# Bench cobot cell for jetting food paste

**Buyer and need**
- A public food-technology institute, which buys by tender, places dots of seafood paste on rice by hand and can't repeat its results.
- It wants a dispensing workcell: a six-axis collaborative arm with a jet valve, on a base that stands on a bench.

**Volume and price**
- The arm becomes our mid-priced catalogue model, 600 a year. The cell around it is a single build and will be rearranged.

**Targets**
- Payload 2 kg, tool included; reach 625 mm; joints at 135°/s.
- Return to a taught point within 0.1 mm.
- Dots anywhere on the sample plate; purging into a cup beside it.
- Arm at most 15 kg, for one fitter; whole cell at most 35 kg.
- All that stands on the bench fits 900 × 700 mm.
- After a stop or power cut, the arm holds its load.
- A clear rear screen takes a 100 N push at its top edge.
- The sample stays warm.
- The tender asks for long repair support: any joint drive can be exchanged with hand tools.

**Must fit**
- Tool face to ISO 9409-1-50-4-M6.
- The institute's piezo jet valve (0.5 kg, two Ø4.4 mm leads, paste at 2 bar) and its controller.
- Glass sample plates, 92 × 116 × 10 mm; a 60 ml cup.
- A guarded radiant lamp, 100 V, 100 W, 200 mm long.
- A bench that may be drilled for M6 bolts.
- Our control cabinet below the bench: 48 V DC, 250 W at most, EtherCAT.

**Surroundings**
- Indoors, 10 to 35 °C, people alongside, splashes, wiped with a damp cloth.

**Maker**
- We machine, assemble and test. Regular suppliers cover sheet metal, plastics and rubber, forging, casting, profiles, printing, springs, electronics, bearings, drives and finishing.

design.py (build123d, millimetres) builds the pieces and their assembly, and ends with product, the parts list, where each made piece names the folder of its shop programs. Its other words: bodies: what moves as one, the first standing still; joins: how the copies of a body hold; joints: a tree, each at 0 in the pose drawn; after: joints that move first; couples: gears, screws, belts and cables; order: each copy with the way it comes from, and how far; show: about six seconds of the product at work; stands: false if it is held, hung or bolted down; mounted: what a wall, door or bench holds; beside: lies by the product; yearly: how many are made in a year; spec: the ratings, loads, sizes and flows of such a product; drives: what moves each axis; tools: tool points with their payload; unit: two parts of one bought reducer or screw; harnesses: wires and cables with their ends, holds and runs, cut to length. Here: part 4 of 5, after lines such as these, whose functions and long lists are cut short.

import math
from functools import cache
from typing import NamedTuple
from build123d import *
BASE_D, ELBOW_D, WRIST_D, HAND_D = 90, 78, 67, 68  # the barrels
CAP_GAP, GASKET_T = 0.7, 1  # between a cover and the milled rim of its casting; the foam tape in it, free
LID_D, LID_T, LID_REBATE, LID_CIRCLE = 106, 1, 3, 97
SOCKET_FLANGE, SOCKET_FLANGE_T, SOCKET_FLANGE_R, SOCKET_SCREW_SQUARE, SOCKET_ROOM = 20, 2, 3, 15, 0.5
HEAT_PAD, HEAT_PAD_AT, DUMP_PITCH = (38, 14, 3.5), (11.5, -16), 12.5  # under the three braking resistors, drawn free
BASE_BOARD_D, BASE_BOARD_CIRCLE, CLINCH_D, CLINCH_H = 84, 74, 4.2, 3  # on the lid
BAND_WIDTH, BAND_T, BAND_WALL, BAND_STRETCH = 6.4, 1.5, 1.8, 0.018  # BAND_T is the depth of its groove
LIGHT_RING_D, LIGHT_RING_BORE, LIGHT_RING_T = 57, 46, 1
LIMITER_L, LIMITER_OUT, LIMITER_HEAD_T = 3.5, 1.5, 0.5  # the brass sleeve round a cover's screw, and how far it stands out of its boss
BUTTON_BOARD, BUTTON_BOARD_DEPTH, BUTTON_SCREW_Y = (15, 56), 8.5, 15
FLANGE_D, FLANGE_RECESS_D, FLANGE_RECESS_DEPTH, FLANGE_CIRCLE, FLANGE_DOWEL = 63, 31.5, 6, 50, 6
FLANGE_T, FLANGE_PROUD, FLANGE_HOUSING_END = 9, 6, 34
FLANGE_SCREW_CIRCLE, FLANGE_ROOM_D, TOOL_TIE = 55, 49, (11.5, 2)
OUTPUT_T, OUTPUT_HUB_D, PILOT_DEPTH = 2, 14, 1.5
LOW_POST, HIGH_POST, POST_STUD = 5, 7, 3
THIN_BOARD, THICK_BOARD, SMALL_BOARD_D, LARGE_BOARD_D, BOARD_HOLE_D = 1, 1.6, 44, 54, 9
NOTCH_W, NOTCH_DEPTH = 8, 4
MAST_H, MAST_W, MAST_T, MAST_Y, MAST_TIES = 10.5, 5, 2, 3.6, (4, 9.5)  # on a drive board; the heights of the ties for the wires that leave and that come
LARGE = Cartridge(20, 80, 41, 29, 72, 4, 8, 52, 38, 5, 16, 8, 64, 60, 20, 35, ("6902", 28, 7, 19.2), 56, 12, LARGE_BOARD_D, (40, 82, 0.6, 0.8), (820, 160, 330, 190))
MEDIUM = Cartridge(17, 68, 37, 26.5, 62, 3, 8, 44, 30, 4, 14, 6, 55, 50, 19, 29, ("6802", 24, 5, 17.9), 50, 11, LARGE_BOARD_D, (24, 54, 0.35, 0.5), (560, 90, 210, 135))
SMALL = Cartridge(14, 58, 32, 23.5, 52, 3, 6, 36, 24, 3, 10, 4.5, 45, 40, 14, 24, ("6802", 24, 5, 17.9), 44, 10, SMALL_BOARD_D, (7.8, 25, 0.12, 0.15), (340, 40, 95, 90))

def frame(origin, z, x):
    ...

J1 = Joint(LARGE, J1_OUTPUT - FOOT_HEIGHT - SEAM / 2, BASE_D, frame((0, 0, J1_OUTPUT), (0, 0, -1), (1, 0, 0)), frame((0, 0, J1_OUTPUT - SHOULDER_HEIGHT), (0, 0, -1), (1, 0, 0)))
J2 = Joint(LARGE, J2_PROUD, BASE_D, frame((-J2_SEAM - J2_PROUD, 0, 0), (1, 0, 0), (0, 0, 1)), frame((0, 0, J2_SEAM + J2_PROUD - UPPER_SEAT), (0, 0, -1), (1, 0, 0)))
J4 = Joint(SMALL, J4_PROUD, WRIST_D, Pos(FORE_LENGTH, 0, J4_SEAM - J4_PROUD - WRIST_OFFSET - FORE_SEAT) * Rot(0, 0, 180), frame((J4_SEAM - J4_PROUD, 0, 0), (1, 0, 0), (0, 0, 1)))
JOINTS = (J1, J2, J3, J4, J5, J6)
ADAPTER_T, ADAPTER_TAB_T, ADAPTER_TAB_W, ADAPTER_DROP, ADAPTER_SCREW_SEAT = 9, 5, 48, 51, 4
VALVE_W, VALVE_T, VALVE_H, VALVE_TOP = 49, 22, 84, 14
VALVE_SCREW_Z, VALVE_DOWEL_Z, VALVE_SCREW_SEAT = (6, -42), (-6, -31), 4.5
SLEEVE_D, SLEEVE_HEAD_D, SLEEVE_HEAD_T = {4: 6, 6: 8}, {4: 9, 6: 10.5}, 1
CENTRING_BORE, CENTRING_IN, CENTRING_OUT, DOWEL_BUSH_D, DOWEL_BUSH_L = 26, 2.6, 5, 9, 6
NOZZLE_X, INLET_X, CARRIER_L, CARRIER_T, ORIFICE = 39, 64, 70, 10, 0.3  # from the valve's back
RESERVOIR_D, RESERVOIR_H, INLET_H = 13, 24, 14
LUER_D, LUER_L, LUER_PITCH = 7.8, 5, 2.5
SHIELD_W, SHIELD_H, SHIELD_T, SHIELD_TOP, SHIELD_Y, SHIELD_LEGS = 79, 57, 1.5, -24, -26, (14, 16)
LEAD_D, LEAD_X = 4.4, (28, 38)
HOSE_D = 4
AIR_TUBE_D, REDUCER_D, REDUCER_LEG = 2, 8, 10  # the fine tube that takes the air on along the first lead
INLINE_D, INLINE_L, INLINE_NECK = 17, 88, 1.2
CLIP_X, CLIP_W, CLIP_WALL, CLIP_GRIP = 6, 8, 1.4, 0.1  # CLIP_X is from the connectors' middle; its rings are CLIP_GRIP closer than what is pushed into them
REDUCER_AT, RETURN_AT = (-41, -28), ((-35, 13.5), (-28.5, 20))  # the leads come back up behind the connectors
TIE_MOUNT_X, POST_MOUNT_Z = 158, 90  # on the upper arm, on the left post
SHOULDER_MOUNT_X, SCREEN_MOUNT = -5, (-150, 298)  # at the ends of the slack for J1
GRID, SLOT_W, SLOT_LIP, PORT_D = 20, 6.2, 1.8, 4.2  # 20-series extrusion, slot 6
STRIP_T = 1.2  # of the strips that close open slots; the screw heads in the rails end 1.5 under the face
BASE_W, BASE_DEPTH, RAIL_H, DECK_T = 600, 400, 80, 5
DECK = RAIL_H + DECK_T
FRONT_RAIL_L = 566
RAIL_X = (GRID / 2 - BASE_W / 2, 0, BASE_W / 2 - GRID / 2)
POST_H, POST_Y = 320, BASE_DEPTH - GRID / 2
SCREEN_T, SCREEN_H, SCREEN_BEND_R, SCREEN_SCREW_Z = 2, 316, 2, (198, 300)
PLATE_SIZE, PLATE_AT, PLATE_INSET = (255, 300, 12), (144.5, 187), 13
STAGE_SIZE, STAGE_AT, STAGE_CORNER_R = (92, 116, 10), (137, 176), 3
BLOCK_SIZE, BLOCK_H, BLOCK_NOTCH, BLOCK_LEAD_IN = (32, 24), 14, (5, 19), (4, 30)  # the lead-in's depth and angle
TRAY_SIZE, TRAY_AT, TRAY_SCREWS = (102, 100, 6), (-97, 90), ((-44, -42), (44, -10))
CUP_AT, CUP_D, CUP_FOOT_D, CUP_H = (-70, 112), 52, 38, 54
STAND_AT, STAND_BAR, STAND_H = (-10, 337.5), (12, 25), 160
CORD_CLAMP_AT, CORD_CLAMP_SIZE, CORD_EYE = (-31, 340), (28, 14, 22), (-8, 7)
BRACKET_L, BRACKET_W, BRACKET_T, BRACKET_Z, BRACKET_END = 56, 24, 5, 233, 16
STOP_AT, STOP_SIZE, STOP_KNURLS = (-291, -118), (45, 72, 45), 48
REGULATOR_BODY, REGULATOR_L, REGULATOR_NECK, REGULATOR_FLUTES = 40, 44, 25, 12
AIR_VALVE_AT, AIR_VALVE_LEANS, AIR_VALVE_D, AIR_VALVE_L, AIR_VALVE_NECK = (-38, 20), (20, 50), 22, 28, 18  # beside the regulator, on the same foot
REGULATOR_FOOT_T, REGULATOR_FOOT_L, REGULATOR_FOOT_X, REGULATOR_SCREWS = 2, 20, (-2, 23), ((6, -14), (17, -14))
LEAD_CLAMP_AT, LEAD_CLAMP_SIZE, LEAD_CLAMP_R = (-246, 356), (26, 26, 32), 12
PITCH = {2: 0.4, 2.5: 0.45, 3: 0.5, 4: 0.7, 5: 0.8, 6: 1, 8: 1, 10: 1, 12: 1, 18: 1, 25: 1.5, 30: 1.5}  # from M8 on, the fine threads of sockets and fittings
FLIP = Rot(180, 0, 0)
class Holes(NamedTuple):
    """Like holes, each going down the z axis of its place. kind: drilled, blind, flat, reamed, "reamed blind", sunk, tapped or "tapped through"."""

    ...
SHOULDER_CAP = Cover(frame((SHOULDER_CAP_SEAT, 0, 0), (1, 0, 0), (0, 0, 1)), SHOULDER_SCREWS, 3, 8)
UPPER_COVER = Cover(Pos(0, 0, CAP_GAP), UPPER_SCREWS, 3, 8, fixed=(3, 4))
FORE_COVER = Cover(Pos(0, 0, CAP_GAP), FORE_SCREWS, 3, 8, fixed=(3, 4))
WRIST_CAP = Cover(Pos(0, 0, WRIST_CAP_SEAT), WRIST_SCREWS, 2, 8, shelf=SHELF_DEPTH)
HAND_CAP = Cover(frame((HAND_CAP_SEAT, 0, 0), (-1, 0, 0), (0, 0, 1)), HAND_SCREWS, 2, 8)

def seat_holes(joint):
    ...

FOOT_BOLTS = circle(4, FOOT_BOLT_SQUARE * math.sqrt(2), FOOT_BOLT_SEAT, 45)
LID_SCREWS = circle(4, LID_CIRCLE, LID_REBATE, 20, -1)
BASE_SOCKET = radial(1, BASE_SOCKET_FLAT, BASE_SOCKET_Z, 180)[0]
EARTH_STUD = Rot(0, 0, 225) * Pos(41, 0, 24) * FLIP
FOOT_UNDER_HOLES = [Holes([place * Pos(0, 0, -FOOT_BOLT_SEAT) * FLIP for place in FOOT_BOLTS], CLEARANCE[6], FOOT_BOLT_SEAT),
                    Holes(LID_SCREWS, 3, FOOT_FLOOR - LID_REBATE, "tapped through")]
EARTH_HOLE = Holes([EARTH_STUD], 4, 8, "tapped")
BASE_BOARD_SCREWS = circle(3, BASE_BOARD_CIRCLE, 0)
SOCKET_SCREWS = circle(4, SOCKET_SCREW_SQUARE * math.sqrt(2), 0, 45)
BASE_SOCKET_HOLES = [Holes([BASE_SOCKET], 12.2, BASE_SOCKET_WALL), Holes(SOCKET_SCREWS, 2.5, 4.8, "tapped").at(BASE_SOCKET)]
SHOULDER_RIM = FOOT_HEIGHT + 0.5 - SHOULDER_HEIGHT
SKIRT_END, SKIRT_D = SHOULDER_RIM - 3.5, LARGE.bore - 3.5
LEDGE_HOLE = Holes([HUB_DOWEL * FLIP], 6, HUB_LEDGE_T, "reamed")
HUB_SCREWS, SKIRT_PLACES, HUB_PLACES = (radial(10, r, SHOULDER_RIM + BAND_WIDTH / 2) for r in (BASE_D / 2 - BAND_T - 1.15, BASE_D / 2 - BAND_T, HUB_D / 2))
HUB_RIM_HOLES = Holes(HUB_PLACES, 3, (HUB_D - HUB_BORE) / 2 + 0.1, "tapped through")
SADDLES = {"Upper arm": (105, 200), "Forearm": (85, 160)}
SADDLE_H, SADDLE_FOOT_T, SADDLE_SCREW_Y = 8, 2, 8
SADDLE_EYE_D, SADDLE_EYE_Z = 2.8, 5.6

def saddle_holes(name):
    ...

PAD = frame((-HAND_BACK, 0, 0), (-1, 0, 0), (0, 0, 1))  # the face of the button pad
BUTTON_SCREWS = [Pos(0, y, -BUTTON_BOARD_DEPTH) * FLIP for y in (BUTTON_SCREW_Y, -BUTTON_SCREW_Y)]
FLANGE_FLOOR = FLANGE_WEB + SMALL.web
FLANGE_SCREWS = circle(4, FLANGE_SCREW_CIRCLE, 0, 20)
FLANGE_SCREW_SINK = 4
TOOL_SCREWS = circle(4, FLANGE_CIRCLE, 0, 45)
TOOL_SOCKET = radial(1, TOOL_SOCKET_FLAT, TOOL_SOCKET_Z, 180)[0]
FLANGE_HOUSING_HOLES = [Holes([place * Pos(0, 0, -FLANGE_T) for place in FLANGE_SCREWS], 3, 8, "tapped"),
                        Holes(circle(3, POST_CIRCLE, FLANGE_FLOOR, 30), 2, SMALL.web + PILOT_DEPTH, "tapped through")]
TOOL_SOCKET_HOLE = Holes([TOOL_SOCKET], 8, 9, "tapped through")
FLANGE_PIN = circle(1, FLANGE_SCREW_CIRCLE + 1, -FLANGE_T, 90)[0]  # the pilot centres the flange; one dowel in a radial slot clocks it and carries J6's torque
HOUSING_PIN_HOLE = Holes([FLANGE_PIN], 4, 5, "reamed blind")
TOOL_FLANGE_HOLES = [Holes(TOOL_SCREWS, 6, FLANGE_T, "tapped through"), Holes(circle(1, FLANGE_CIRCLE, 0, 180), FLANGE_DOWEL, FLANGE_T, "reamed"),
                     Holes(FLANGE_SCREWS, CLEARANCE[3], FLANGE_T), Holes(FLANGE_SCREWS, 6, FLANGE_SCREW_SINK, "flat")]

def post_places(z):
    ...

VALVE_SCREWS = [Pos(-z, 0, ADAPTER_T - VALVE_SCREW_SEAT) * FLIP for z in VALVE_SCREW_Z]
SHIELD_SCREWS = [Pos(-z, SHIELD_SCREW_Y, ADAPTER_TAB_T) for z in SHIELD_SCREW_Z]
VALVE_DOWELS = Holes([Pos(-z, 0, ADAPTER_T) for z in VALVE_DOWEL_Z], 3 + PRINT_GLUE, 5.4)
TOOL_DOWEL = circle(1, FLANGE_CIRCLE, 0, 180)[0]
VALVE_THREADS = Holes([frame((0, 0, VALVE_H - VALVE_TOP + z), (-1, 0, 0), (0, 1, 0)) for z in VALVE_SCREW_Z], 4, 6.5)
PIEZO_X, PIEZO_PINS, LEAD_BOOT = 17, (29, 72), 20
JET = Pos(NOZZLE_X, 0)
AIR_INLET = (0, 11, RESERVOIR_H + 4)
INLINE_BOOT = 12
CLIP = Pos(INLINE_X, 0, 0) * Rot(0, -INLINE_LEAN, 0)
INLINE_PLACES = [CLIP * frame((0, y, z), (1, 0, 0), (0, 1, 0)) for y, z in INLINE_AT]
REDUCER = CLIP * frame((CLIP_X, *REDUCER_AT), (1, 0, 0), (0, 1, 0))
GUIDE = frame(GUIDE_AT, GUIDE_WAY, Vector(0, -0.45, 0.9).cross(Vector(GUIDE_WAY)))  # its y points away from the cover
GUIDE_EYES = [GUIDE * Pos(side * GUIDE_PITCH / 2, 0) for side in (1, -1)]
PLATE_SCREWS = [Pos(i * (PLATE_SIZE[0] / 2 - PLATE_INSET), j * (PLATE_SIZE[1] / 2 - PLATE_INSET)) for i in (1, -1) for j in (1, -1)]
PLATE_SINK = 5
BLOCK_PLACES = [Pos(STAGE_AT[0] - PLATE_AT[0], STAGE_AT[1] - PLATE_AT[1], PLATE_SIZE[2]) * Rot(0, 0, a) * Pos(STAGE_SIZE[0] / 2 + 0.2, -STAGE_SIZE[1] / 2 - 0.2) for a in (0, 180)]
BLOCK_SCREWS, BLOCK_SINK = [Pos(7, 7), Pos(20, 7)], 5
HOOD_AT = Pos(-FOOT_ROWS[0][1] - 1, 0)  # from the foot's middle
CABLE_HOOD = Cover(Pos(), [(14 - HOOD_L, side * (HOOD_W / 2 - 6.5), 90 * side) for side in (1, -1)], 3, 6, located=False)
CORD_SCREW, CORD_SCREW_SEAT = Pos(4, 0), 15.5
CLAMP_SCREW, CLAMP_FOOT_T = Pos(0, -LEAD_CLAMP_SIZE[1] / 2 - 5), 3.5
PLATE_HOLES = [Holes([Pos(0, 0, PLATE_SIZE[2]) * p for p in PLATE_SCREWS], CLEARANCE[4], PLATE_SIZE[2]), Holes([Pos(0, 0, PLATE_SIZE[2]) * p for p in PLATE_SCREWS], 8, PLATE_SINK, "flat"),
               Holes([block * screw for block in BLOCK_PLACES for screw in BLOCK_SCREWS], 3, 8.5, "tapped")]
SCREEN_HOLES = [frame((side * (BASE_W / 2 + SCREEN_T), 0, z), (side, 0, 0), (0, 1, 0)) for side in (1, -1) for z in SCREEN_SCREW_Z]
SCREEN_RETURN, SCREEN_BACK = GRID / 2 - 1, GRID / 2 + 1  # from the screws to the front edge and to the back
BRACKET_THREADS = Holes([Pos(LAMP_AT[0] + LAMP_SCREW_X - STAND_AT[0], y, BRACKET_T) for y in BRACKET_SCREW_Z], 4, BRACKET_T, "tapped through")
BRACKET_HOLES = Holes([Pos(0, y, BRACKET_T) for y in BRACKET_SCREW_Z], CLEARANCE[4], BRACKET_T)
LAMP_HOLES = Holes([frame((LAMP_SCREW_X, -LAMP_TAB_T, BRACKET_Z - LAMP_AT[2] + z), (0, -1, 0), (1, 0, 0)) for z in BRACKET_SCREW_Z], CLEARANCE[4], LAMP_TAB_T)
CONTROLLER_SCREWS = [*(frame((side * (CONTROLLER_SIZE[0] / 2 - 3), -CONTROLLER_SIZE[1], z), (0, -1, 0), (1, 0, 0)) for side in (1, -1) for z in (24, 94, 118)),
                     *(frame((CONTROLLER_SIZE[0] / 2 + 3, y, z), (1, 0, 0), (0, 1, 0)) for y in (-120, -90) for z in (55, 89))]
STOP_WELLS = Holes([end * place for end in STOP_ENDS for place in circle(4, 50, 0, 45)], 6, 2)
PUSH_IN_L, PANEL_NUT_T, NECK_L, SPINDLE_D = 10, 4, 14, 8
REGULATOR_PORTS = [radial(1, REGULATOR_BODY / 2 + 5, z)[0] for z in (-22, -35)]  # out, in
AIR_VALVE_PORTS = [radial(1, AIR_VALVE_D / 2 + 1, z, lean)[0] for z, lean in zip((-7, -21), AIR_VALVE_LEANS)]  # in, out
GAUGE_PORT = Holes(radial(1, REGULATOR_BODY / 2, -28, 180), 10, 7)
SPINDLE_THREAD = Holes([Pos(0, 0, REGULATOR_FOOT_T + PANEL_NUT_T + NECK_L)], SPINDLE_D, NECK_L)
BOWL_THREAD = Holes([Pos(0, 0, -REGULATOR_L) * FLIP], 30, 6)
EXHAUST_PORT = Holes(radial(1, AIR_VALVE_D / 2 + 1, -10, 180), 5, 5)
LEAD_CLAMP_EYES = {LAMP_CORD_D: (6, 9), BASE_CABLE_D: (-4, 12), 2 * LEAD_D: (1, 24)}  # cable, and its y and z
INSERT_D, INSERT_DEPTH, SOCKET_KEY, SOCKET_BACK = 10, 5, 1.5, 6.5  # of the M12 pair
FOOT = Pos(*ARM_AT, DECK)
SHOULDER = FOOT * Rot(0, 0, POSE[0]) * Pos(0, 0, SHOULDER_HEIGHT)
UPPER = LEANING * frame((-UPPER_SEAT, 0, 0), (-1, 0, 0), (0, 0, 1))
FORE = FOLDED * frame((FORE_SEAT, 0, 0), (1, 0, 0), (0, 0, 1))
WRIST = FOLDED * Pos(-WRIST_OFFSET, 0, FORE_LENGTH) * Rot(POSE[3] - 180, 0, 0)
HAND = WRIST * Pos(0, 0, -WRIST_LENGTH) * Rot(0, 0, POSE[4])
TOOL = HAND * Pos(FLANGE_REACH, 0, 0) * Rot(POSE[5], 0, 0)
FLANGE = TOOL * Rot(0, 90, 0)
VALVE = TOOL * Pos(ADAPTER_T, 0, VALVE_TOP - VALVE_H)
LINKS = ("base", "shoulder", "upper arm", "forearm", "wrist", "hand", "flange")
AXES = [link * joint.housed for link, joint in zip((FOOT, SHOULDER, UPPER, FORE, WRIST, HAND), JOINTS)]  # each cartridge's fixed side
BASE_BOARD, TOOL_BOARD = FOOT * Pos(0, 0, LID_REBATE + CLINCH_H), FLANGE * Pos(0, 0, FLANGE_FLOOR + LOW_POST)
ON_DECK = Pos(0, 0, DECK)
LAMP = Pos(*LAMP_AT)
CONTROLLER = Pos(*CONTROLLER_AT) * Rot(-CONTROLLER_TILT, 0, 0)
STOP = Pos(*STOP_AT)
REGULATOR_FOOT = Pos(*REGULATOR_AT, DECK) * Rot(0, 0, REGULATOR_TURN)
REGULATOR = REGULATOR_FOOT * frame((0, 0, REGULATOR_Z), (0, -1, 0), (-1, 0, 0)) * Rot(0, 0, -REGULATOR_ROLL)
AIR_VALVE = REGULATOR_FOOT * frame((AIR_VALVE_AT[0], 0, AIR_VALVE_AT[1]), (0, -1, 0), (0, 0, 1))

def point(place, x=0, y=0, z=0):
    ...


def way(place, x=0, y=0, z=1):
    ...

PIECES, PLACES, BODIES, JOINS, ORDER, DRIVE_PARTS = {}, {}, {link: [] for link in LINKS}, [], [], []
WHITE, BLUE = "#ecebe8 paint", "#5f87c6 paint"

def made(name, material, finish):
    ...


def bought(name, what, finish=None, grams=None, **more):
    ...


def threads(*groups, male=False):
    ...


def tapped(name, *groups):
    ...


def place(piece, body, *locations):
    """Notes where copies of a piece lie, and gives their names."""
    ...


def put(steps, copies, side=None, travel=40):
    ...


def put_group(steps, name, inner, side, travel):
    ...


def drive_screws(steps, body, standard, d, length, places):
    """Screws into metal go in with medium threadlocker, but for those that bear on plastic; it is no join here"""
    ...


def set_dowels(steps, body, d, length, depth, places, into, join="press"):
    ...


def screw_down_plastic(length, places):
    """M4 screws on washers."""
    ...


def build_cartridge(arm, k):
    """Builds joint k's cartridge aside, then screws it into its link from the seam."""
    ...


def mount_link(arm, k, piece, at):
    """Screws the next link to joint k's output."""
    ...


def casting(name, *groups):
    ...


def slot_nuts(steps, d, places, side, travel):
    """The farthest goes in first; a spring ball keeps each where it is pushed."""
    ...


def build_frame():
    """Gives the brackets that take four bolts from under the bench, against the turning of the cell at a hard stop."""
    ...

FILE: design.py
def close_slots():
    """Bonds strips into the slots that deck, bench and screen leave open, but for the left post's inner one, which the bare arm's travel reaches."""
    rows, slots = [(k + 0.5) * GRID for k in range(RAIL_H // GRID)], []
    for rail, side in (("Side rail-2", -1), ("Side rail-3", 1)):
        slots.append((rail, BASE_DEPTH, [frame((side * BASE_W / 2, BASE_DEPTH / 2, z), (side, 0, 0), (0, 0, 1)) for z in rows]))
    for rail, y, side in (("End rail-1", -GRID / 2, -1), ("End rail-2", BASE_DEPTH + GRID / 2, 1)):
        slots.append((rail, FRONT_RAIL_L, [frame((0, y + side * GRID / 2, z), (0, side, 0), (0, 0, 1)) for z in rows]))
        slots.append((rail, FRONT_RAIL_L, [frame((0, y, RAIL_H), (0, 0, 1), (0, 1, 0))]))  # in front of the deck and behind it
    for post, x, sides in (("Post-1", RAIL_X[0], ((0, -1), (0, 1))), ("Post-2", RAIL_X[2], ((0, -1), (0, 1), (-1, 0)))):
        for a, b in sides:
            slots.append((post, POST_H, [frame((x + a * GRID / 2, POST_Y + b * GRID / 2, DECK + POST_H / 2), (a, b, 0), (-b, a, 0))]))
    for rail, length, places in slots:
        strip = bought(f"Slot strip {length}", f"flat silicone strip {STRIP_T} thick for slot 6, {length} long", "black rubber", 0.0085 * length, material="silicone")
        strips = place(strip, "base", *places)
        put(ORDER, strips, way(places[0]), 20)
        JOINS.extend([copy, rail, "glue"] for copy in strips)


def line_cover(name, body, at, cover):
    """The steps that set a cover's limiters and stick its gasket on."""
    steps, tape = [], bought(f"{name} gasket", f"self-adhesive closed-cell foam tape {GASKET_T}, cut for the {name.lower()}", "dark grey foam", 0.3, material="foam")
    shell = put(steps, place(made(name, "PC-ABS", BLUE), body, at))
    limiter = bought(f"Limiter {cover.limiter_d:g}", f"knurled compression limiter {cover.hole_d:g} x {cover.limiter_d:g} x {LIMITER_L} with a head", "brass", 0.06 * cover.limiter_d)
    limiters = place(limiter, body, *[at * p for p in cover.places(cover.screw_seat)])
    put(steps, limiters, way(at * cover.seat))
    JOINS.extend([copy, shell, "press"] for copy in limiters)
    JOINS.append([put(steps, place(tape, body, at), way(at * cover.seat, z=-1), 90), shell, "glue"])
    return steps


def screw_cover(arm, body, at, cover):
    drive_screws(arm, body, "ISO4762", cover.screw, cover.length, [at * p for p in cover.places(cover.screw_seat)])


def close_cover(arm, name, body, at, cover):
    put_group(arm, name.lower(), line_cover(name, body, at, cover), way(at * cover.seat), 90)
    screw_cover(arm, body, at, cover)


def close_foot(arm):
    steps, up = [], [0, 0, 1]
    lid = put(steps, place(made("Foot lid", "aluminium 5052-H32", "aluminium"), "base", FOOT * Pos(0, 0, LID_REBATE - LID_T)))
    standoff = bought("Clinch standoff", f"self-clinching standoff M2.5 x {CLINCH_H + LID_T}", "zinc steel", 0.3, threads=threads(Holes([Pos()], 2.5, CLINCH_H + LID_T)))
    standoffs = place(standoff, "base", *[BASE_BOARD * p for p in BASE_BOARD_SCREWS])
    put(steps, standoffs, [0, 0, -1], 20)
    JOINS.extend([standoff, lid, "press"] for standoff in standoffs)
    pad = bought("Heat pad", "self-adhesive thermal gap pad {} x {} x {}, 3 W/m K, 30 Shore 00".format(*HEAT_PAD), "grey rubber", 5, material="silicone")
    JOINS.append([put(steps, place(pad, "base", FOOT * Pos(*HEAT_PAD_AT, LID_REBATE)), up, 20), lid, "glue"])
    put(steps, place(made("Base board", "FR4", "green plastic"), "base", BASE_BOARD), up, 20)
    drive_screws(steps, "base", "ISO4762", 2.5, 5, [BASE_BOARD * p * Pos(0, 0, THICK_BOARD) for p in BASE_BOARD_SCREWS])
    put_group(arm, "foot lid", steps, [0, 0, -1], 30)
    drive_screws(arm, "base", "ISO7380", 3, 6, [FOOT * p * Pos(0, 0, LID_T) for p in LID_SCREWS])


def build_arm():
    arm, steps = [], []
    put(arm, place(casting("Foot", *seat_holes(J1), *FOOT_UNDER_HOLES, *BASE_SOCKET_HOLES, EARTH_HOLE), "base", FOOT))
    socket = bought("Base socket", f"M12 Y-coded hybrid panel socket with a sealed square flange {SOCKET_FLANGE}, 4 x 6 A and Ethernet", "nickel", 18, threads=threads(Holes([Pos(0, 0, 9)], 12, 6), male=True))
    put(arm, place(socket, "base", FOOT * BASE_SOCKET), [-1, 0, 0])
    drive_screws(arm, "base", "ISO4762", 2.5, 6, [FOOT * BASE_SOCKET * p * Pos(0, 0, SOCKET_FLANGE_T) for p in SOCKET_SCREWS])
    drive_screws(arm, "base", "ISO4762", 4, 6, [FOOT * EARTH_STUD * Pos(0, 0, 0.8)])
    build_cartridge(arm, 0)
    mount_link(arm, 0, tapped(made("Shoulder hub", "aluminium 6061-T6", "aluminium"), HUB_RIM_HOLES), SHOULDER)
    shoulder = put(steps, place(casting("Shoulder", *seat_holes(J2), *SHOULDER_CAP.holes()), "shoulder", SHOULDER))
    set_dowels(steps, "shoulder", LEDGE_HOLE.d, 10, LEDGE_HOLE.depth, LEDGE_HOLE.at(SHOULDER).places, shoulder)
    seal = bought("Skirt seal", f"lip seal {SKIRT_D} x {LARGE.bore}, lip outside, coated NBR on a steel ring", "dark grey rubber", 2, material="rubber NBR")
    JOINS.append([put(steps, place(seal, "shoulder", SHOULDER * Pos(0, 0, SHOULDER_RIM)), [0, 0, -1], 20), shoulder, "press"])
    put_group(arm, "shoulder casting", steps, [0, 0, 1], 40)
    drive_screws(arm, "shoulder", "ISO10642", 3, 10, [SHOULDER * p for p in HUB_SCREWS])
    arm.append({"put": place(made("Base band", "TPU", "#5f87c6 plastic"), "shoulder", SHOULDER * Pos(0, 0, SHOULDER_RIM)), "in_place": "opened"})
    for k, name, at, cover in ((1, "Upper arm", UPPER, UPPER_COVER), (2, "Forearm", FORE, FORE_COVER), (3, "Wrist housing", WRIST, WRIST_CAP), (4, "Hand housing", HAND, HAND_CAP)):
        build_cartridge(arm, k)
        mount_link(arm, k, casting(name, *seat_holes(JOINTS[k + 1]), *cover.holes(), saddle_holes(name)), at)
        if name in SADDLES:
            put(arm, place(bought("Wire saddle", "push-in wire saddle for a bundle of 3 and an M3 screw", "black plastic", 0.6, material="PA6"), LINKS[k + 1], *[at * Pos(x, 0) for x in SADDLES[name]]), way(at))
            drive_screws(arm, LINKS[k + 1], "ISO7380", 3, 6, [at * p * Pos(0, 0, SADDLE_FOOT_T) for p in saddle_holes(name).places])
    build_cartridge(arm, 5)

    out = way(FLANGE)
    mount_link(arm, 5, tapped(made("Flange housing", "aluminium 6061-T6", "aluminium"), *FLANGE_HOUSING_HOLES, TOOL_SOCKET_HOLE), FLANGE)
    arm.append({"put": place(made("Flange band", "TPU", "#5f87c6 plastic"), "flange", FLANGE * Pos(0, 0, -FLANGE_HOUSING_END - BAND_WIDTH)), "in_place": "opened"})
    socket = bought("Tool socket", "M8 panel socket, 8 pins", "nickel", 6, threads=threads(Holes([Pos()], 8, 6), Holes([Pos(0, 0, 9)], 8, 6), male=True))
    put(arm, place(socket, "flange", FLANGE * TOOL_SOCKET), way(FLANGE * TOOL_SOCKET))
    put(arm, place(bought("Socket cap", "M8 protective cap", "nickel", 3, threads=threads(Holes([Pos(0, 0, 9)], 8, 6))), "flange", FLANGE * TOOL_SOCKET), way(FLANGE * TOOL_SOCKET))
    put(arm, place(f"Standoff {LOW_POST}", "flange", *[FLANGE * p for p in post_places(FLANGE_FLOOR)]), out)
    board = put(arm, place(made("Tool board", "FR4", "green plastic"), "flange", TOOL_BOARD), out)
    bush = bought("Board bush", f"barbed nylon cable bush {BOARD_HOLE_D} for a wall of {THIN_BOARD}", "black plastic", 0.1, material="PA6")
    JOINS.append([put(arm, place(bush, "flange", TOOL_BOARD), out, 20), board, "press"])
    drive_screws(arm, "flange", "ISO4762", 2, 4, [FLANGE * p for p in post_places(FLANGE_FLOOR + LOW_POST + THIN_BOARD)])
    set_dowels(arm, "flange", HOUSING_PIN_HOLE.d, 10, HOUSING_PIN_HOLE.depth, [FLANGE * FLANGE_PIN], "Flange housing-1")
    put(arm, place(tapped(made("Tool flange", "aluminium 6061-T6", "aluminium"), *TOOL_FLANGE_HOLES), "flange", FLANGE), out)
    drive_screws(arm, "flange", "ISO4762", 3, 12, [FLANGE * p * Pos(0, 0, -FLANGE_SCREW_SINK) for p in FLANGE_SCREWS])

    steps, pad = line_cover("Hand cap", "hand", HAND, HAND_CAP), HAND * PAD
    put(steps, place(made("Button", "silicone", "white rubber"), "hand", pad), way(pad, z=-1), 90)
    put(steps, place(made("Button board", "FR4", "green plastic"), "hand", pad * Pos(0, 0, -BUTTON_BOARD_DEPTH - THIN_BOARD)), way(pad, z=-1), 90)
    drive_screws(steps, "hand", "TAPPING", 2.2, 6.5, [pad * p * Pos(0, 0, THIN_BOARD) for p in BUTTON_SCREWS])
    put_group(arm, "hand cap", steps, way(pad), 90)
    screw_cover(arm, "hand", HAND, HAND_CAP)
    JOINS.append([put(arm, place(made("Light ring", "acrylic", "white plastic"), "hand", pad * Pos(0, 0, -LIGHT_RING_T)), way(pad), 10), "Hand cap-1", "glue"])  # tape that peels off for the screws
    close_cover(arm, "Wrist cap", "wrist", WRIST, WRIST_CAP)
    close_cover(arm, "Forearm cover", "forearm", FORE, FORE_COVER)
    close_cover(arm, "Upper arm cover", "upper arm", UPPER, UPPER_COVER)
    close_cover(arm, "Shoulder cap", "shoulder", SHOULDER, SHOULDER_CAP)
    close_foot(arm)
    put_group(ORDER, "arm", arm, [0, 0, 1], 340)
    for p in FOOT_BOLTS:  # in from the side, under the arm
        ORDER.append({"put": place(bought("Cap screw M6x25", "ISO4762 M6x25"), "base", FOOT * p), "path": [[0, 0, 70], [0, math.copysign(90, p.position.Y), 0]]})
    plug = bought("Base plug", "M12 Y-coded hybrid plug, angled, on its cable", "black plastic", 20, threads=threads(Holes([Pos(0, 0, 9)], 12, 6)))
    put(ORDER, place(plug, "base", FOOT * BASE_SOCKET), [-1, 0, 0], 20)
    put(ORDER, place(made("Cable hood", "PC-ABS", "#e6e4dc plastic"), "base", FOOT * HOOD_AT), [0, 0, 1], 90)
    screw_cover(ORDER, "base", FOOT * HOOD_AT, CABLE_HOOD)


RESERVOIR = VALVE * Pos(INLET_X, 0, INLET_H)
TIE_MOUNTS = [UPPER * frame((TIE_MOUNT_X, -41.7, -3), (0.021, -1, 0), (1, 0.021, 0)), UPPER * frame((TIE_MOUNT_X, 0, -40.5), (0.041, 0, -1), (1, 0, 0.041))]
SHOULDER_MOUNT = SHOULDER * Pos(SHOULDER_MOUNT_X, 0, BASE_D / 2)
FLAT_MOUNTS = {"Post-1": frame((RAIL_X[0], POST_Y - GRID / 2, DECK + POST_MOUNT_Z), (0, -1, 0), (1, 0, 0)),
               "Screen-1": frame((SCREEN_MOUNT[0], POST_Y + SCREEN_BACK, SCREEN_MOUNT[1]), (0, -1, 0), (1, 0, 0))}


def build_tool():
    steps, out, valve = [], way(FLANGE), "piezo jet valve with fluid body, flat nozzle 0.30"
    adapter = put(steps, place(made("Tool adapter", "PETG", "#1445e0 plastic"), "flange", FLANGE))
    inserts = place(bought("Insert M3", "INSERT M3x4"), "flange", *[FLANGE * p for p in SHIELD_SCREWS])
    put(steps, inserts, out, 20)
    for d, length, seats in ((6, ADAPTER_SCREW_SEAT, [p * Pos(0, 0, ADAPTER_SCREW_SEAT) for p in TOOL_SCREWS]), (4, VALVE_SCREW_SEAT, VALVE_SCREWS)):
        sleeves = place(bought(f"Screw sleeve M{d}", f"knurled compression limiter M{d} x {length} with a head of {SLEEVE_HEAD_D[d]}", "brass", 0.8), "flange", *[FLANGE * p for p in seats])
        put(steps, sleeves, way(FLANGE * seats[0]), 20)
        inserts = inserts + sleeves
    JOINS.extend([insert, adapter, "press"] for insert in inserts)  # set hot
    bush = bought("Dowel bush", f"hardened bush {FLANGE_DOWEL} F7 x {DOWEL_BUSH_D} x {DOWEL_BUSH_L}", "steel", 1.7)
    for piece, at in ((made("Centring ring", "aluminium 6061-T6", "aluminium"), FLANGE), (bush, FLANGE * TOOL_DOWEL)):  # bonded while they sit on a flange, as the dowels are in the valve
        JOINS.append([put(steps, place(piece, "flange", at), way(FLANGE, z=-1), 20), adapter, "glue"])
    set_dowels(steps, "flange", 3, 10, VALVE_DOWELS.depth, [FLANGE * p for p in VALVE_DOWELS.places], adapter, "glue")
    parts = place(bought("Valve housing", valve, "#0d3a6e paint", 150, threads=threads(VALVE_THREADS)), "flange", VALVE)
    for name, finish, grams, at in (("Valve lever", "steel", 90, VALVE), ("Piezo stack", "green plastic", 14, VALVE), ("Piezo serpentines", "steel", 16, VALVE),
                                    ("Tappet", "white plastic", 1, VALVE * JET), ("Tappet guide", "stainless steel", 3, VALVE * JET),
                                    ("Fluid body", "stainless steel", 30, VALVE), ("Valve carrier", "aluminium", 40, VALVE)):
        parts += place(bought(name, valve, finish, grams), "flange", at)
    put(steps, parts + place(bought("Lead boot", valve, "nickel", 5), "flange", *[VALVE * Pos(x, 0, VALVE_H) for x in LEAD_X]), out)
    drive_screws(steps, "flange", "ISO4762", 4, 10, [FLANGE * p for p in VALVE_SCREWS])
    set_dowels(ORDER, "flange", FLANGE_DOWEL, 12, 7, [FLANGE * TOOL_DOWEL], "Tool flange-1")
    put_group(ORDER, "tool", steps, out, 30)
    drive_screws(ORDER, "flange", "ISO4762", 6, 12, [FLANGE * p * Pos(0, 0, ADAPTER_SCREW_SEAT) for p in TOOL_SCREWS])
    put(ORDER, place(bought("Reservoir", "food-grade dispensing barrel 2 ml with Luer lock and air adapter", "clear", 6, material="PP"), "flange", RESERVOIR), [0, 0, 1], 100)
    for name, male, x, z in (("Fluid body", True, INLET_X, INLET_H), ("Reservoir", False, 0, 0)):
        PIECES[name]["threads"] = [{"male": male, "d": LUER_D, "pitch": LUER_PITCH, "from": [x, 0, z], "to": [x, 0, z - LUER_L]}]
    put(ORDER, place(made("Shield", "stainless steel 304", "#6d6c66 stainless steel"), "flange", TOOL * Pos(ADAPTER_TAB_T, SHIELD_Y, SHIELD_TOP - SHIELD_H)), [0, -1, 0])
    drive_screws(ORDER, "flange", "ISO7380", 3, 5, [FLANGE * p * Pos(0, 0, SHIELD_T) for p in SHIELD_SCREWS])

    inline = "push-pull inline connector pair of the valve's leads"
    clip = put(ORDER, place(made("Connector clip", "PA12", "#e4e9f2 plastic"), "forearm", FORE), way(FORE, 0, -1, 0))
    guide = put(ORDER, place(made("Lead guide", "PA12", "black plastic"), "forearm", FORE), way(FORE * GUIDE, 0, 1, 0))
    JOINS.extend([[clip, "Forearm-1", "glue"], [guide, "Forearm cover-1", "glue"]])
    for at in INLINE_PLACES:
        boots = place(bought("Inline boot", inline, "black plastic", 2), "forearm", *[FORE * at * end * Pos(0, 0, INLINE_L / 2) for end in (FLIP, Pos())])
        pair = put(ORDER, place(bought("Inline connector", inline, "chrome", 55), "forearm", FORE * at) + boots, way(FORE * at), 70)
        JOINS.extend([[pair, clip, "press"], [pair, clip, "snap"]])
    reducer = bought("Reducer", f"push-in reducing elbow, 45 degrees, {HOSE_D} to {AIR_TUBE_D}", "#dfe6f2 plastic", 2, material="acetal (POM)")
    ORDER.append({"put": place(reducer, "forearm", FORE * REDUCER), "path": [[18 * v for v in way(FORE * REDUCER, z=-1)], [60 * v for v in way(FORE, 0, -1, -1)]]})
    JOINS.append(["Reducer-1", clip, "press"])
    for at, body, link in (*((at, "upper arm", "Upper arm-1") for at in TIE_MOUNTS), (SHOULDER_MOUNT, "shoulder", "Shoulder-1")):
        JOINS.append([put(ORDER, place(bought("Tie mount", "adhesive cable tie mount 19 x 19", "black plastic", 1, material="PA6"), body, at), way(at), 20), link, "glue"])


def furnish_deck():
    up, plate = [0, 0, 1], ON_DECK * Pos(*PLATE_AT)
    screen = ON_DECK * Pos(0, POST_Y)
    slot_nuts(ORDER, 4, [screen * p * Pos(0, 0, -SCREEN_T) for p in SCREEN_HOLES], up, 140)
    put(ORDER, place(made("Screen", "PC", "clear"), "base", screen), [0, 1, 0])
    screw_down_plastic(8, [screen * p for p in SCREEN_HOLES])
    for on, at in FLAT_MOUNTS.items():
        JOINS.append([put(ORDER, place(bought("Flat tie mount", "adhesive cable tie mount 19 x 19, flat", "black plastic", 1, material="PA6"), "base", at), way(at), 20), on, "glue"])
    put(ORDER, place(tapped(made("Work plate", "aluminium 6061-T6", "#161616 anodised aluminium"), *PLATE_HOLES), "base", plate), up)
    drive_screws(ORDER, "base", "ISO4762", 4, 12, [plate * p * Pos(0, 0, PLATE_SIZE[2] - PLATE_SINK) for p in PLATE_SCREWS])
    put(ORDER, place(made("Corner block", "acetal (POM)", "white plastic"), "base", *[plate * p for p in BLOCK_PLACES]), up)
    drive_screws(ORDER, "base", "ISO4762", 3, 16, [plate * p * screw * Pos(0, 0, BLOCK_H - BLOCK_SINK) for p in BLOCK_PLACES for screw in BLOCK_SCREWS])
    JOINS.append([put(ORDER, place(bought("Stage", "toughened glass 92 x 116 x 10, edges ground", "clear", 267, material="glass"), "base", ON_DECK * Pos(*STAGE_AT, PLATE_SIZE[2])), up), "Work plate-1", "rests"])
    put(ORDER, place(made("Cup tray", "acrylic", "clear"), "base", ON_DECK * Pos(*TRAY_AT)), up)
    screw_down_plastic(12, [ON_DECK * Pos(*TRAY_AT, TRAY_SIZE[2]) * Pos(*p) for p in TRAY_SCREWS])
    JOINS.append([put(ORDER, place(bought("Cup", "purge cup 60 ml", "clear", 5, material="PP"), "base", ON_DECK * Pos(*CUP_AT)), up, 20), "Deck-1", "rests"])

    put(ORDER, place(bought("Cord clamp", "screw-down clamp block for a cord of 6", "black plastic", 8, material="PA6"), "base", ON_DECK * Pos(*CORD_CLAMP_AT)), up)
    drive_screws(ORDER, "base", "ISO4762", 4, 20, [ON_DECK * Pos(*CORD_CLAMP_AT, CORD_SCREW_SEAT) * CORD_SCREW])
    bracket = frame((STAND_AT[0], STAND_AT[1] - STAND_BAR[1] / 2, BRACKET_Z), (0, -1, 0), (1, 0, 0))
    put(ORDER, place(tapped(made("Lamp bracket", "aluminium 6061-T6", "aluminium"), BRACKET_THREADS), "base", bracket), [0, -1, 0])
    drive_screws(ORDER, "base", "ISO4762", 4, 12, [bracket * p for p in BRACKET_HOLES.places])
    lamp = "radiant lamp 100 V 100 W with guard, thermostat and thermal fuse, earthed"
    parts = place(bought("Lamp tab", lamp, "zinc steel", 20), "base", LAMP)
    for name, finish, grams in (("Lamp shell", "black paint", 210), ("Lamp reflector", "aluminium", 70), ("Lamp tube", "clear", 20), ("Lamp guard", "chrome", 20)):
        parts += place(bought(name, lamp, finish, grams), "base", LAMP)
    put(ORDER, parts, [0, -1, 0])
    drive_screws(ORDER, "base", "ISO4762", 4, 8, [LAMP * p for p in LAMP_HOLES.places])
    put(ORDER, place(bought("Lead clamp", "split clamp block with three eyes", "black plastic", 20, material="PA6"), "base", ON_DECK * Pos(*LEAD_CLAMP_AT)), up)
    drive_screws(ORDER, "base", "ISO4762", 4, 8, [ON_DECK * Pos(*LEAD_CLAMP_AT, CLAMP_FOOT_T) * CLAMP_SCREW])

def fit_regulator():
    up, front, back = [0, 0, 1], way(REGULATOR), way(REGULATOR, z=-1)
    regulator, valve = "air filter regulator 0 to 7 bar with gauge", "3/2 hand valve with push-in ports for hose 4, and silencer"
    put(ORDER, place(made("Regulator foot", "stainless steel 304", "stainless steel"), "base", REGULATOR_FOOT), up)
    drive_screws(ORDER, "base", "ISO4762", 4, 6, [REGULATOR_FOOT * Pos(*p, REGULATOR_FOOT_T) for p in REGULATOR_SCREWS])
    trim = [("Regulator sleeve", "#e8e6df plastic", 10), ("Regulator knob", "#77787a plastic", 6), ("Regulator bowl", "#a9a59e plastic", 30)]
    for unit, at, (name, finish, grams), neck_d, fitting, ports, port, screwed_in, others in (
        (regulator, REGULATOR, ("Regulator", "#c4bdb0 paint", 190), REGULATOR_NECK, ("Regulator fitting", "black plastic"), REGULATOR_PORTS, GAUGE_PORT, ("Gauge", "#b9b4a8 plastic"), trim),
        (valve, AIR_VALVE, ("Air valve", "#dcdcd6 plastic", 30), AIR_VALVE_NECK, ("Air valve fitting", "nickel"), AIR_VALVE_PORTS, EXHAUST_PORT, ("Silencer", "#c8501e plastic"), []),
    ):
        steps, nut = [], Holes([Pos(0, 0, PANEL_NUT_T)], neck_d, PANEL_NUT_T)
        parts = place(bought(name, unit, finish, grams, threads=threads(port) + threads(nut.at(Pos(0, 0, REGULATOR_FOOT_T)), male=True)), "base", at)
        parts += place(bought(fitting[0], unit, fitting[1], 2), "base", *[at * p for p in ports])
        put(steps, parts + [copy for part, *looks in others for copy in place(bought(part, unit, *looks), "base", at)])
        stub = threads(port._replace(places=[Pos()]), male=True)
        put(steps, place(bought(screwed_in[0], unit, screwed_in[1], 6, threads=stub), "base", at * port.places[0]), way(at * port.places[0]), 20)
        put_group(ORDER, name.lower(), steps, back, 32)
        put(ORDER, place(bought(f"Panel nut {neck_d}", f"panel nut M{neck_d} x {PITCH[neck_d]}", "#8d8c88 plastic", 2, threads=threads(nut)), "base", at * Pos(0, 0, REGULATOR_FOOT_T)), front, 30)
    for inner, outer, thread in (("Regulator knob", "Regulator sleeve", SPINDLE_THREAD), ("Regulator bowl", "Regulator", BOWL_THREAD)):
        PIECES[inner]["threads"] = threads(thread, male=True)
        PIECES[outer].setdefault("threads", []).extend(threads(thread))


def set_out_units():
    """The bought units that stand loose on the bench; gives their copies."""
    units = {
        "emergency stop box, 2 NC contacts, 24 V 1 A": [("Stop box", "#8b9096 paint", 130, STOP), ("Stop collar", "#f2c40f plastic", 2, STOP * Pos(0, 0, STOP_SIZE[2])),
                                                        ("Stop button", "#d3231c plastic", 15, STOP * Pos(0, 0, STOP_SIZE[2])),
                                                        ("Stop box screw", "steel", 0.2, *[STOP * p * Pos(0, 0, -STOP_WELLS.depth) for p in STOP_WELLS.places])],
        "jet valve controller with touch screen, 24 V": [("Controller stand", "#a9aca8 paint", 400, CONTROLLER), ("Controller case", "#123f75 paint", 2040, CONTROLLER),
                                                         ("Controller face", "#c9cacc paint", 120, CONTROLLER), ("Controller screen", "black plastic", 12, CONTROLLER),
                                                         ("Controller plate", "black paint", 30, CONTROLLER), ("Controller screw", "steel", 0.2, *[CONTROLLER * p for p in CONTROLLER_SCREWS])],
    }
    loose = []
    for unit, parts in units.items():
        copies = [copy for name, finish, grams, *at in parts for copy in place(bought(name, unit, finish, grams), "base", *at)]
        put(ORDER, copies, [0, 0, 1], 120)
        loose += copies
    return loose


BENCH_BRACKETS = build_frame()
close_slots()
build_arm()
build_tool()
fit_regulator()
furnish_deck()
ON_THE_BENCH = set_out_units()


# ================================================================ Wiring
POWER_NETS, FUSED_NETS, PHASES = ("+48V", "GND"), ("+48V_OUT", "GND"), ("U", "V", "W")
BUS_IN, BUS_OUT = ("IN_RXP", "IN_RXN", "IN_TXP", "IN_TXN", "PERMIT"), ("OUT_TXP", "OUT_TXN", "OUT_RXP", "OUT_RXN", "PERMIT")
INLET_NETS, LINE_NETS = (*POWER_NETS, "PERMIT_IN"), ("LINE_RXP", "LINE_RXN", "LINE_TXP", "LINE_TXN")
BRAKE_NETS = ("+48V_AUX", "BRAKE")
ENCODER_NETS = (BRAKE_NETS[0], "GND", "GND", "SCK", "MISO", "MOSI", "CS_MOTOR", "CS_OUTPUT")
BUTTON_NETS = ("+3V3", "GND", "KEY", "LAMP")
TOOL_NETS = ("RS485_A", "RS485_B", "DI2", "DI1", "+24V", "DO2", "DO1", "GND")

# Sockets on the boards: x, y, turn. J1, J2 power in and out; J3 motor; J4, J5 bus in and out; J7 brake; J8 button.
DRIVE_SOCKETS = {
    LARGE_BOARD_D: {"J1": (-9, -17.5, 90), "J2": (9, -17.5, 90), "J3": (-15.6, -0.3, 180), "J4": (0, -12.25, 0), "J5": (14, -3, 90), "J7": (4, 12.5, 180)},
    SMALL_BOARD_D: {"J1": (-8.8, -12.9, 0), "J2": (8.8, -12.9, 0), "J3": (-15.1, -0.3, 270), "J4": (0, -12.5, 0), "J5": (12.5, -2.25, 90), "J7": (4, 11.25, 180), "J8": (-8.9, -0.3, 90)},
}
ENCODER_HEADER = (18.6, 48)  # radius and angle of the pins between encoder board and drive board
BASE_BOARD_SOCKETS = {"J1": (-33, -12, 0), "J2": (17, 31, 90), "J4": (-34, 11, 90), "J5": (-5, 33, 0)}
TOOL_BOARD_SOCKETS = {"J1": (9.5, -11.75, 180), "J2": (-9, 0, 270)}
BUTTON_SOCKET = (0, 6, 0)

# Supplies and drives
#   48 V, 5.2 A: from the controller's cabinet through the base cable and the base board, then from drive to drive (J1 in, J2 out) through the cable tubes.
#     The controller slows a move that would take more than these 250 W, and each drive limits what it draws; the joints never have rated torque and full speed all at once.
#   EtherCAT, as two twisted pairs with a common-mode choke at each node, and the stop line run beside it (J4 in, J5 out); the base board has the outside port's transformer and surge diodes.
#   Braking energy: the base board's chopper burns 185 W above 54 V, for 0.5 s or 10 W on average, behind its own 1.25 A fuse; each board has a suppressor.
#   Fuses: 6 A in the cabinet; F1 before each J2, 5, 5, 2.5, 1.5, 1.5 and 0.75 A from base to hand; F11, 0.25 A, before each brake and encoder board.
#   3.3 V, 0.5 A: a 65 V converter on each node. 5 V, 0.12 A: one on each encoder board. 24 V, 0.5 A: one on the tool board, for the tool socket.
#   Each motor: its board's three half bridges, J3, motor leads. Each brake: two transistors in series, J7, brake leads; it holds when the current is off, and a 35 V clamp drops it fast.
#   Each pair of encoders: header J6. Hand-guiding key and light ring: J8 of the last drive, button cable.
#   Stop button: two closed contacts, stop cable to the cabinet, which cuts the stop line (PERMIT, 24 V), the valve's trigger and the lamp, and 0.3 s later the 48 V.
#     Without PERMIT every brake shuts at once, and every gate driver goes off 0.1 to 0.25 s later, when the brakes hold, whatever the firmware does. There is no fan.
#   Valve: piezo stack, and heater with its sensor, each by a lead from the valve controller, which has its own fused 24 V supply and a trigger cable from the cabinet.
#   Lamp: 100 V, 1 A, by its own earthed cord from a fused outlet of the cabinet.
HARNESSES = []
# The wires through the joints are of flex grade and lie loose in the cable tubes, so that each twists by itself: 3680 degrees a metre along the axis in the wrist, where
# AWG28 bears 4400, and 2940 at J1, where AWG22 bears 2990. The two wires of a data pair are twisted together beforehand, without a jacket, which would not bear that.
BUS_PAIRS = (("1", 10, "orange"), ("2", 13, "green"))  # 100 ohms; their lays differ, against crosstalk
BUS_WIRES = (*(f"twisted pair {name} (lay {lay}) {stripe}{colour}" for name, lay, colour in BUS_PAIRS for stripe in ("white-", "")), "yellow")
TRUNK_AMPS = (5.2, 4.4, 2.8, 1.6, 1.2, 0.8, 0.4)  # into each drive, and into the tool board
TRUNK_WIRES = ("AWG20", "AWG22", "AWG22", "AWG26", "AWG28", "AWG28", "AWG28")
MOTOR_WIRES = {LARGE: ("AWG20", 4, 90, 45), MEDIUM: ("AWG22", 2.6, 88, 45), SMALL: ("AWG24", 1.2, 75, 40)}  # size, amps, length, length of the brake's leads
BRANCHES = {LARGE_BOARD_D: (35, 25, 37, 26), SMALL_BOARD_D: (24, 24, 31, 27)}  # from the mast to J2, J5, J1 and J4
WORLD, ALONG_X, ALONG_Y, ALONG_Z = Pos(), (1, 0, 0), (0, 1, 0), (0, 0, 1)


def harness(name, after, ends, runs, **more):
    HARNESSES.append({"name": name, **({"after": after} if after else {}), "ends": ends, "runs": runs, **more})


def end(on, by, at, xyz, out, row=None, **more):
    return {"on": on, "by": by, "at": point(at, *xyz), "out": way(at, *out), **({"row": way(at, *row)} if row else {}), **more}


def open_end(d, x, y=BASE_DEPTH + 2 * GRID):
    """On the bench, where a cable goes on to its supply."""
    return {"by": "open", "at": [x, y, d / 2], "out": [0, -1, 0], "fitted_in_place": True}


def plug(k, ref, **more):
    labels = {"J1": "in", "J2": "out", "J4": "in", "J5": "out", "J8": "button"}
    return {"board": DRIVE_PARTS[k]["drive"], "ref": ref, **({"keyed": f"label: {labels[ref]}"} if ref in labels else {}), **more}


def tie(on, at, xyz, along=ALONG_X):
    return {"tie": on, "at": point(at, *xyz), "along": way(at, *along)}


def clipped(by, at, xyz, along=ALONG_X):
    return {"by": by, "at": point(at, *xyz), "along": way(at, *along)}


def points(at, *rows):
    return [point(at, *row) for row in rows]


def board_top(k):
    return AXES[k] * Pos(0, 0, JOINTS[k].cartridge.drive_at + THICK_BOARD)


def over(k, ref, share=1):
    """The top of the wires' loop above a drive board, on the way from its mast to one of its sockets."""
    c = JOINTS[k].cartridge
    x, y, _ = DRIVE_SOCKETS[c.board_d][ref]
    height = 12.5 if ref > "J3" else 14 if c is SMALL else 21
    return point(board_top(k), share * x, share * (y + MAST_Y) - MAST_Y, height)


def wires(nets, size, colours, amps, source="a", target="b", first_pin=1):
    return [[net, f"{source}.{n + 1}", f"{target}.{first_pin + n}", f"{size} PTFE flex {colour}", amps] for n, (net, colour) in enumerate(zip(nets, colours))]


def power_wires(k):
    return wires((f"{FUSED_NETS[0]}>{POWER_NETS[0]}", "GND"), TRUNK_WIRES[k], ("red", "black"), TRUNK_AMPS[k])


def bus_wires(**pins):
    return wires([sent if sent == heard else f"{sent}>{heard}" for sent, heard in zip(BUS_OUT, BUS_IN)], "AWG30", BUS_WIRES, 0.02, **pins)


def twisted(*via):
    return {"via": list(via), "cover": "twisted"}


def wire_cartridge(k):
    """The leads of motor and brake rise through the slot of the brake and the notches of the boards, inside the outline that passes the link's pilot bore."""
    c, at, parts, name = JOINTS[k].cartridge, AXES[k], DRIVE_PARTS[k], f"J{k + 1}"
    rim, top = c.board_d / 2, c.drive_at + THICK_BOARD
    size, amps, length, brake_length = MOTOR_WIRES[c]
    motor = end(parts["winding"], "lead", at, (0, c.lead_r, c.stator_at + c.stator_length), ALONG_Z, ALONG_X, pitch=1.4)
    harness(f"{name} motor leads", parts["drive"], {"a": motor, "b": plug(k, "J3", fitted_in_place=True)},
            [["a", length, *points(at, (-1, c.lead_r + 1, c.back), (-1.2, rim - 2.2, top), (-5, rim - 7, top + rim - 11)), over(k, "J3"), "b"]],
            wires=wires(PHASES, size, ("brown", "black", "grey"), amps))
    brake = end(parts["yoke"], "lead", at, ((NOTCH_W - 1) / 2, c.brake_d / 2 - 2.5, c.back - 4), (-1, 0, 1), ALONG_Y, pitch=0.9)
    harness(f"{name} brake leads", parts["drive"], {"a": brake, "b": plug(k, "J7")},
            [["a", brake_length, *points(at, (2.4, rim - 2.4, top - 2), (2.6, rim - 2.6, top + 7)), "b"]], wires=wires(BRAKE_NETS, "AWG28", ("red", "blue"), 0.13))


def leaving(k, length):
    """From drive k's two sockets to the lower tie on its mast, and on through its cable tube: the ends, the hold, two runs and the start of the trunk."""
    c = JOINTS[k].cartridge
    hold = tie(DRIVE_PARTS[k]["mast"], board_top(k), (0, 1.7 - MAST_Y, MAST_TIES[0]), (0, 0, -1))
    runs = [twisted(name, free, over(k, ref, 0.5), "out") for name, ref, free in zip(("a", "c"), ("J2", "J5"), BRANCHES[c.board_d][:2])]
    return {"a": plug(k, "J2"), "c": plug(k, "J5")}, {"out": hold}, runs, ["out", length, *points(AXES[k], (0, 0, c.back / 2), (0, 0, -OUTPUT_T - 2))]


def wire_link(k, link, lengths, way_on, way_in=(), piece=None):
    """Power and bus from drive k to the next. They are tied on both sides of the joint, so that neither twist nor pull reaches a plug."""
    ends, holds, runs, trunk = leaving(k, lengths[0])
    trunk += points(link, *way_on)
    for n, (x, length) in enumerate(zip(SADDLES.get(piece, ()), lengths[1:]), 1):
        holds[f"saddle{n}"] = clipped(f"Wire saddle-{2 * k - 2 + n}", link, (x, 0, SADDLE_EYE_Z))
        trunk += [f"saddle{n}", length]
    top, side, y = board_top(k + 1), -1 if JOINTS[k + 1] is J4 else 1, -MAST_Y - MAST_T - 1.7
    holds["in"] = tie(DRIVE_PARTS[k + 1]["mast"], top, (0, y, MAST_TIES[1]), (side, 0, 0))
    power, bus = BRANCHES[JOINTS[k + 1].cartridge.board_d][2:]
    turn = points(top, (side * 7, y, MAST_TIES[1] + 4))
    to_power = [power, *turn] if side > 0 else [power - 14]
    runs += [[*trunk, *points(link, *way_in), "in"], twisted("in", *to_power, over(k + 1, "J1", 0.5), "b"), twisted("in", bus, *turn, point(top, side * 3, -11, 15), "d")]
    harness(f"J{k + 1} link", f"@J{k + 2} cartridge", ends | {"b": plug(k + 1, "J1", fitted_in_place=True), "d": plug(k + 1, "J4", fitted_in_place=True)}, runs,
            holds=holds, wires=power_wires(k + 1) + bus_wires(source="c", target="d"))


def wire_foot():
    socket, stud = FOOT * BASE_SOCKET, FOOT * EARTH_STUD

    def lead(y):
        return end("Base socket-1", "lead", socket, (0, y, -SOCKET_BACK), (0, 0, -1), ALONG_X, pitch=1.5)

    def on_lid(ref):
        return {"board": "Base board-1", "ref": ref, "keyed": f"label: base {ref}"}

    power = wires(POWER_NETS, TRUNK_WIRES[0], ("red", "black"), TRUNK_AMPS[0])
    for name, ends, via, lines in (
        ("Inlet power", (lead(1), on_lid("J1")), (55, point(FOOT, -36, -4, 40)), [*power, [INLET_NETS[2], "a.3", "b.3", "AWG20 PTFE yellow", 0.02]]),
        ("Inlet bus", (lead(-3), on_lid("J4")), (60, point(FOOT, -38, 9, 42)), wires(LINE_NETS, "AWG26", BUS_WIRES, 0.02)),
        ("Base power", (on_lid("J2"), plug(0, "J1")), (70, *points(FOOT, (11, 33, 37), (-2, 22, 11))), power),
        ("Base bus", (on_lid("J5"), plug(0, "J4")), (70, *points(FOOT, (-6, 34, 37), (-3, 29, 26), (0, 15, 17))), bus_wires()),
    ):
        harness(name, "@J1 cartridge", dict(zip("ab", ends)), [twisted("a", *via, "b")], wires=lines)
    ends = {"a": lead(4), "b": end("Cap screw M4x6-1", "ring M4", stud, (0, 0, 0), (-0.5, 0.87, 0), ALONG_Z)}
    harness("Earth lead", "Cap screw M4x6-1", ends, [["a", 30, "b"]], wires=[["PE", "a.1", "b.1", "AWG20 PTFE green-yellow"]])


def wire_arm():
    wire_foot()
    for k in range(6):
        wire_cartridge(k)
    wire_link(0, SHOULDER, (230,), [(2, 0, -62), (18, 5, -36)])
    wire_link(1, UPPER, (255, 97, 85), [(2, 0, -2), (28, 0, 12)], piece="Upper arm")
    wire_link(2, FORE, (225, 77, 70), [(2, 0, -7), (28, 0, 6)], [(208, 12, 10)], piece="Forearm")
    wire_link(3, WRIST, (146,), [(29, 1, 3), (21, 6, 12)])
    wire_link(4, HAND, (157,), [(-3, 0, 28), (-16, -2, 26), (-31, -6, 21)])

    ends, holds, runs, trunk = leaving(5, 141)
    holds["in"] = tie("Tool board-1", TOOL_BOARD, (*TOOL_TIE, THIN_BOARD + 1.5), (0, -1, 0))
    runs.append([*trunk, *points(TOOL_BOARD, (0, -1.5, -1), (-0.5, 3, 4), (3, 9, 4), (9, 9, 3.5)), "in", 11, "b"])
    harness("J6 link", "Board bush-1", ends | {"b": {"board": "Tool board-1", "ref": "J1", "fitted_in_place": True}}, runs, holds=holds, wires=power_wires(6) + bus_wires(source="c", first_pin=3)[:4])
    ends = {"a": end("Tool socket-1", "lead", FLANGE * TOOL_SOCKET, (-1, 0, -6), (0, 0, -1), ALONG_Y, pitch=0.75), "b": {"board": "Tool board-1", "ref": "J2", "fitted_in_place": True}}
    harness("Tool socket leads", "Tool board-1", ends, [["a", 13, "b"]], wires=wires(TOOL_NETS, "AWG30", ("white", "brown", "green", "yellow", "grey", "pink", "blue", "red"), 0.5))
    harness("Button cable", "Tool board-1", {"a": plug(5, "J8"), "b": {"board": "Button board-1", "ref": "J1"}},
            [["a", 85, *points(HAND, (-39, 6, 14), (-39, 20, 4), (-38, 16, -10), (-37, 2, -8)), "b"]], wires=wires(BUTTON_NETS, "AWG30", ("red", "black", "white", "green"), 0.02))


def clamped(d):
    return clipped("Lead clamp-1", Pos(*LEAD_CLAMP_AT, DECK), (0, *LEAD_CLAMP_EYES[d]))


LEADS = [{"kind": "4x0.14 screened robot cable", "d": LEAD_D, "from": f"a{n}", "to": f"b{n}", "amps": 1} for n in (0, 1)]
HOSE = {"kind": "PU hose 4x2.5 blue", "d": HOSE_D, "from": "in", "to": "out"}
AIR_TUBE = {"kind": "PU hose 2x1.2 black", "d": AIR_TUBE_D, "from": "in", "to": "out"}


def push_in(copy, at):
    return end(copy, "fitting", at, (0, 0, PUSH_IN_L), ALONG_Z)


def inline_end(n, side):
    return end(f"Inline boot-{2 * n + 1 + (side > 0)}", "mould", FORE * INLINE_PLACES[n], (0, 0, side * (INLINE_L / 2 + INLINE_BOOT)), (0, 0, side))


def wire_valve():
    """The valve's two leads (piezo, heater) swing out behind the forearm, with slack for a whole turn of any one wrist joint; the air tube lies along the first."""
    ends = {"in": end("Reducer-1", "fitting", FORE * REDUCER, (0, 0, REDUCER_LEG), ALONG_Z), "out": end("Reservoir-1", "fitting", RESERVOIR, AIR_INLET, ALONG_Y)}
    holds = {"knot": {"at": [-40, 96, 334], "along": [-0.2, 1, 0.55]}}
    runs = [["in", 86, *points(FORE * CLIP, (35, -39, -24), (44, -39, -8), (35, -36, 8)), "clip0"],
            ["out", 135, *points(VALVE, (60, 27, 50), (40, 22, 72), (30, 10, 105)), "knot"]]
    for n in (0, 1):
        ends |= {f"a{n}": end(f"Lead boot-{n + 1}", "mould", VALVE, (LEAD_X[n], 0, VALVE_H + LEAD_BOOT), ALONG_Z), f"b{n}": inline_end(n, 1)}
        holds |= {f"guide{n}": clipped("Lead guide-1", FORE * GUIDE_EYES[n], (0, 0, 0), ALONG_Z), f"clip{n}": clipped("Connector clip-1", FORE * CLIP, (CLIP_X, *RETURN_AT[n]))}
        loop = points(Pos(-22 * n, 0), (-20, 200, 355), (5, 315, 405), (35, 365, 495), (20, 305, 585))
        turn = points(FORE * CLIP, (55, *RETURN_AT[n]), (76 + 10 * n, -40 + 3 * n, 12 * n))
        runs.append([f"a{n}", 46 + n, "knot", 715 - 30 * n, *loop, f"guide{n}", 90 - 8 * n, f"clip{n}", 112 + 16 * n, *turn, f"b{n}"])
    harness("Valve leads", None, ends, runs, holds=holds, cables=[*LEADS, AIR_TUBE])
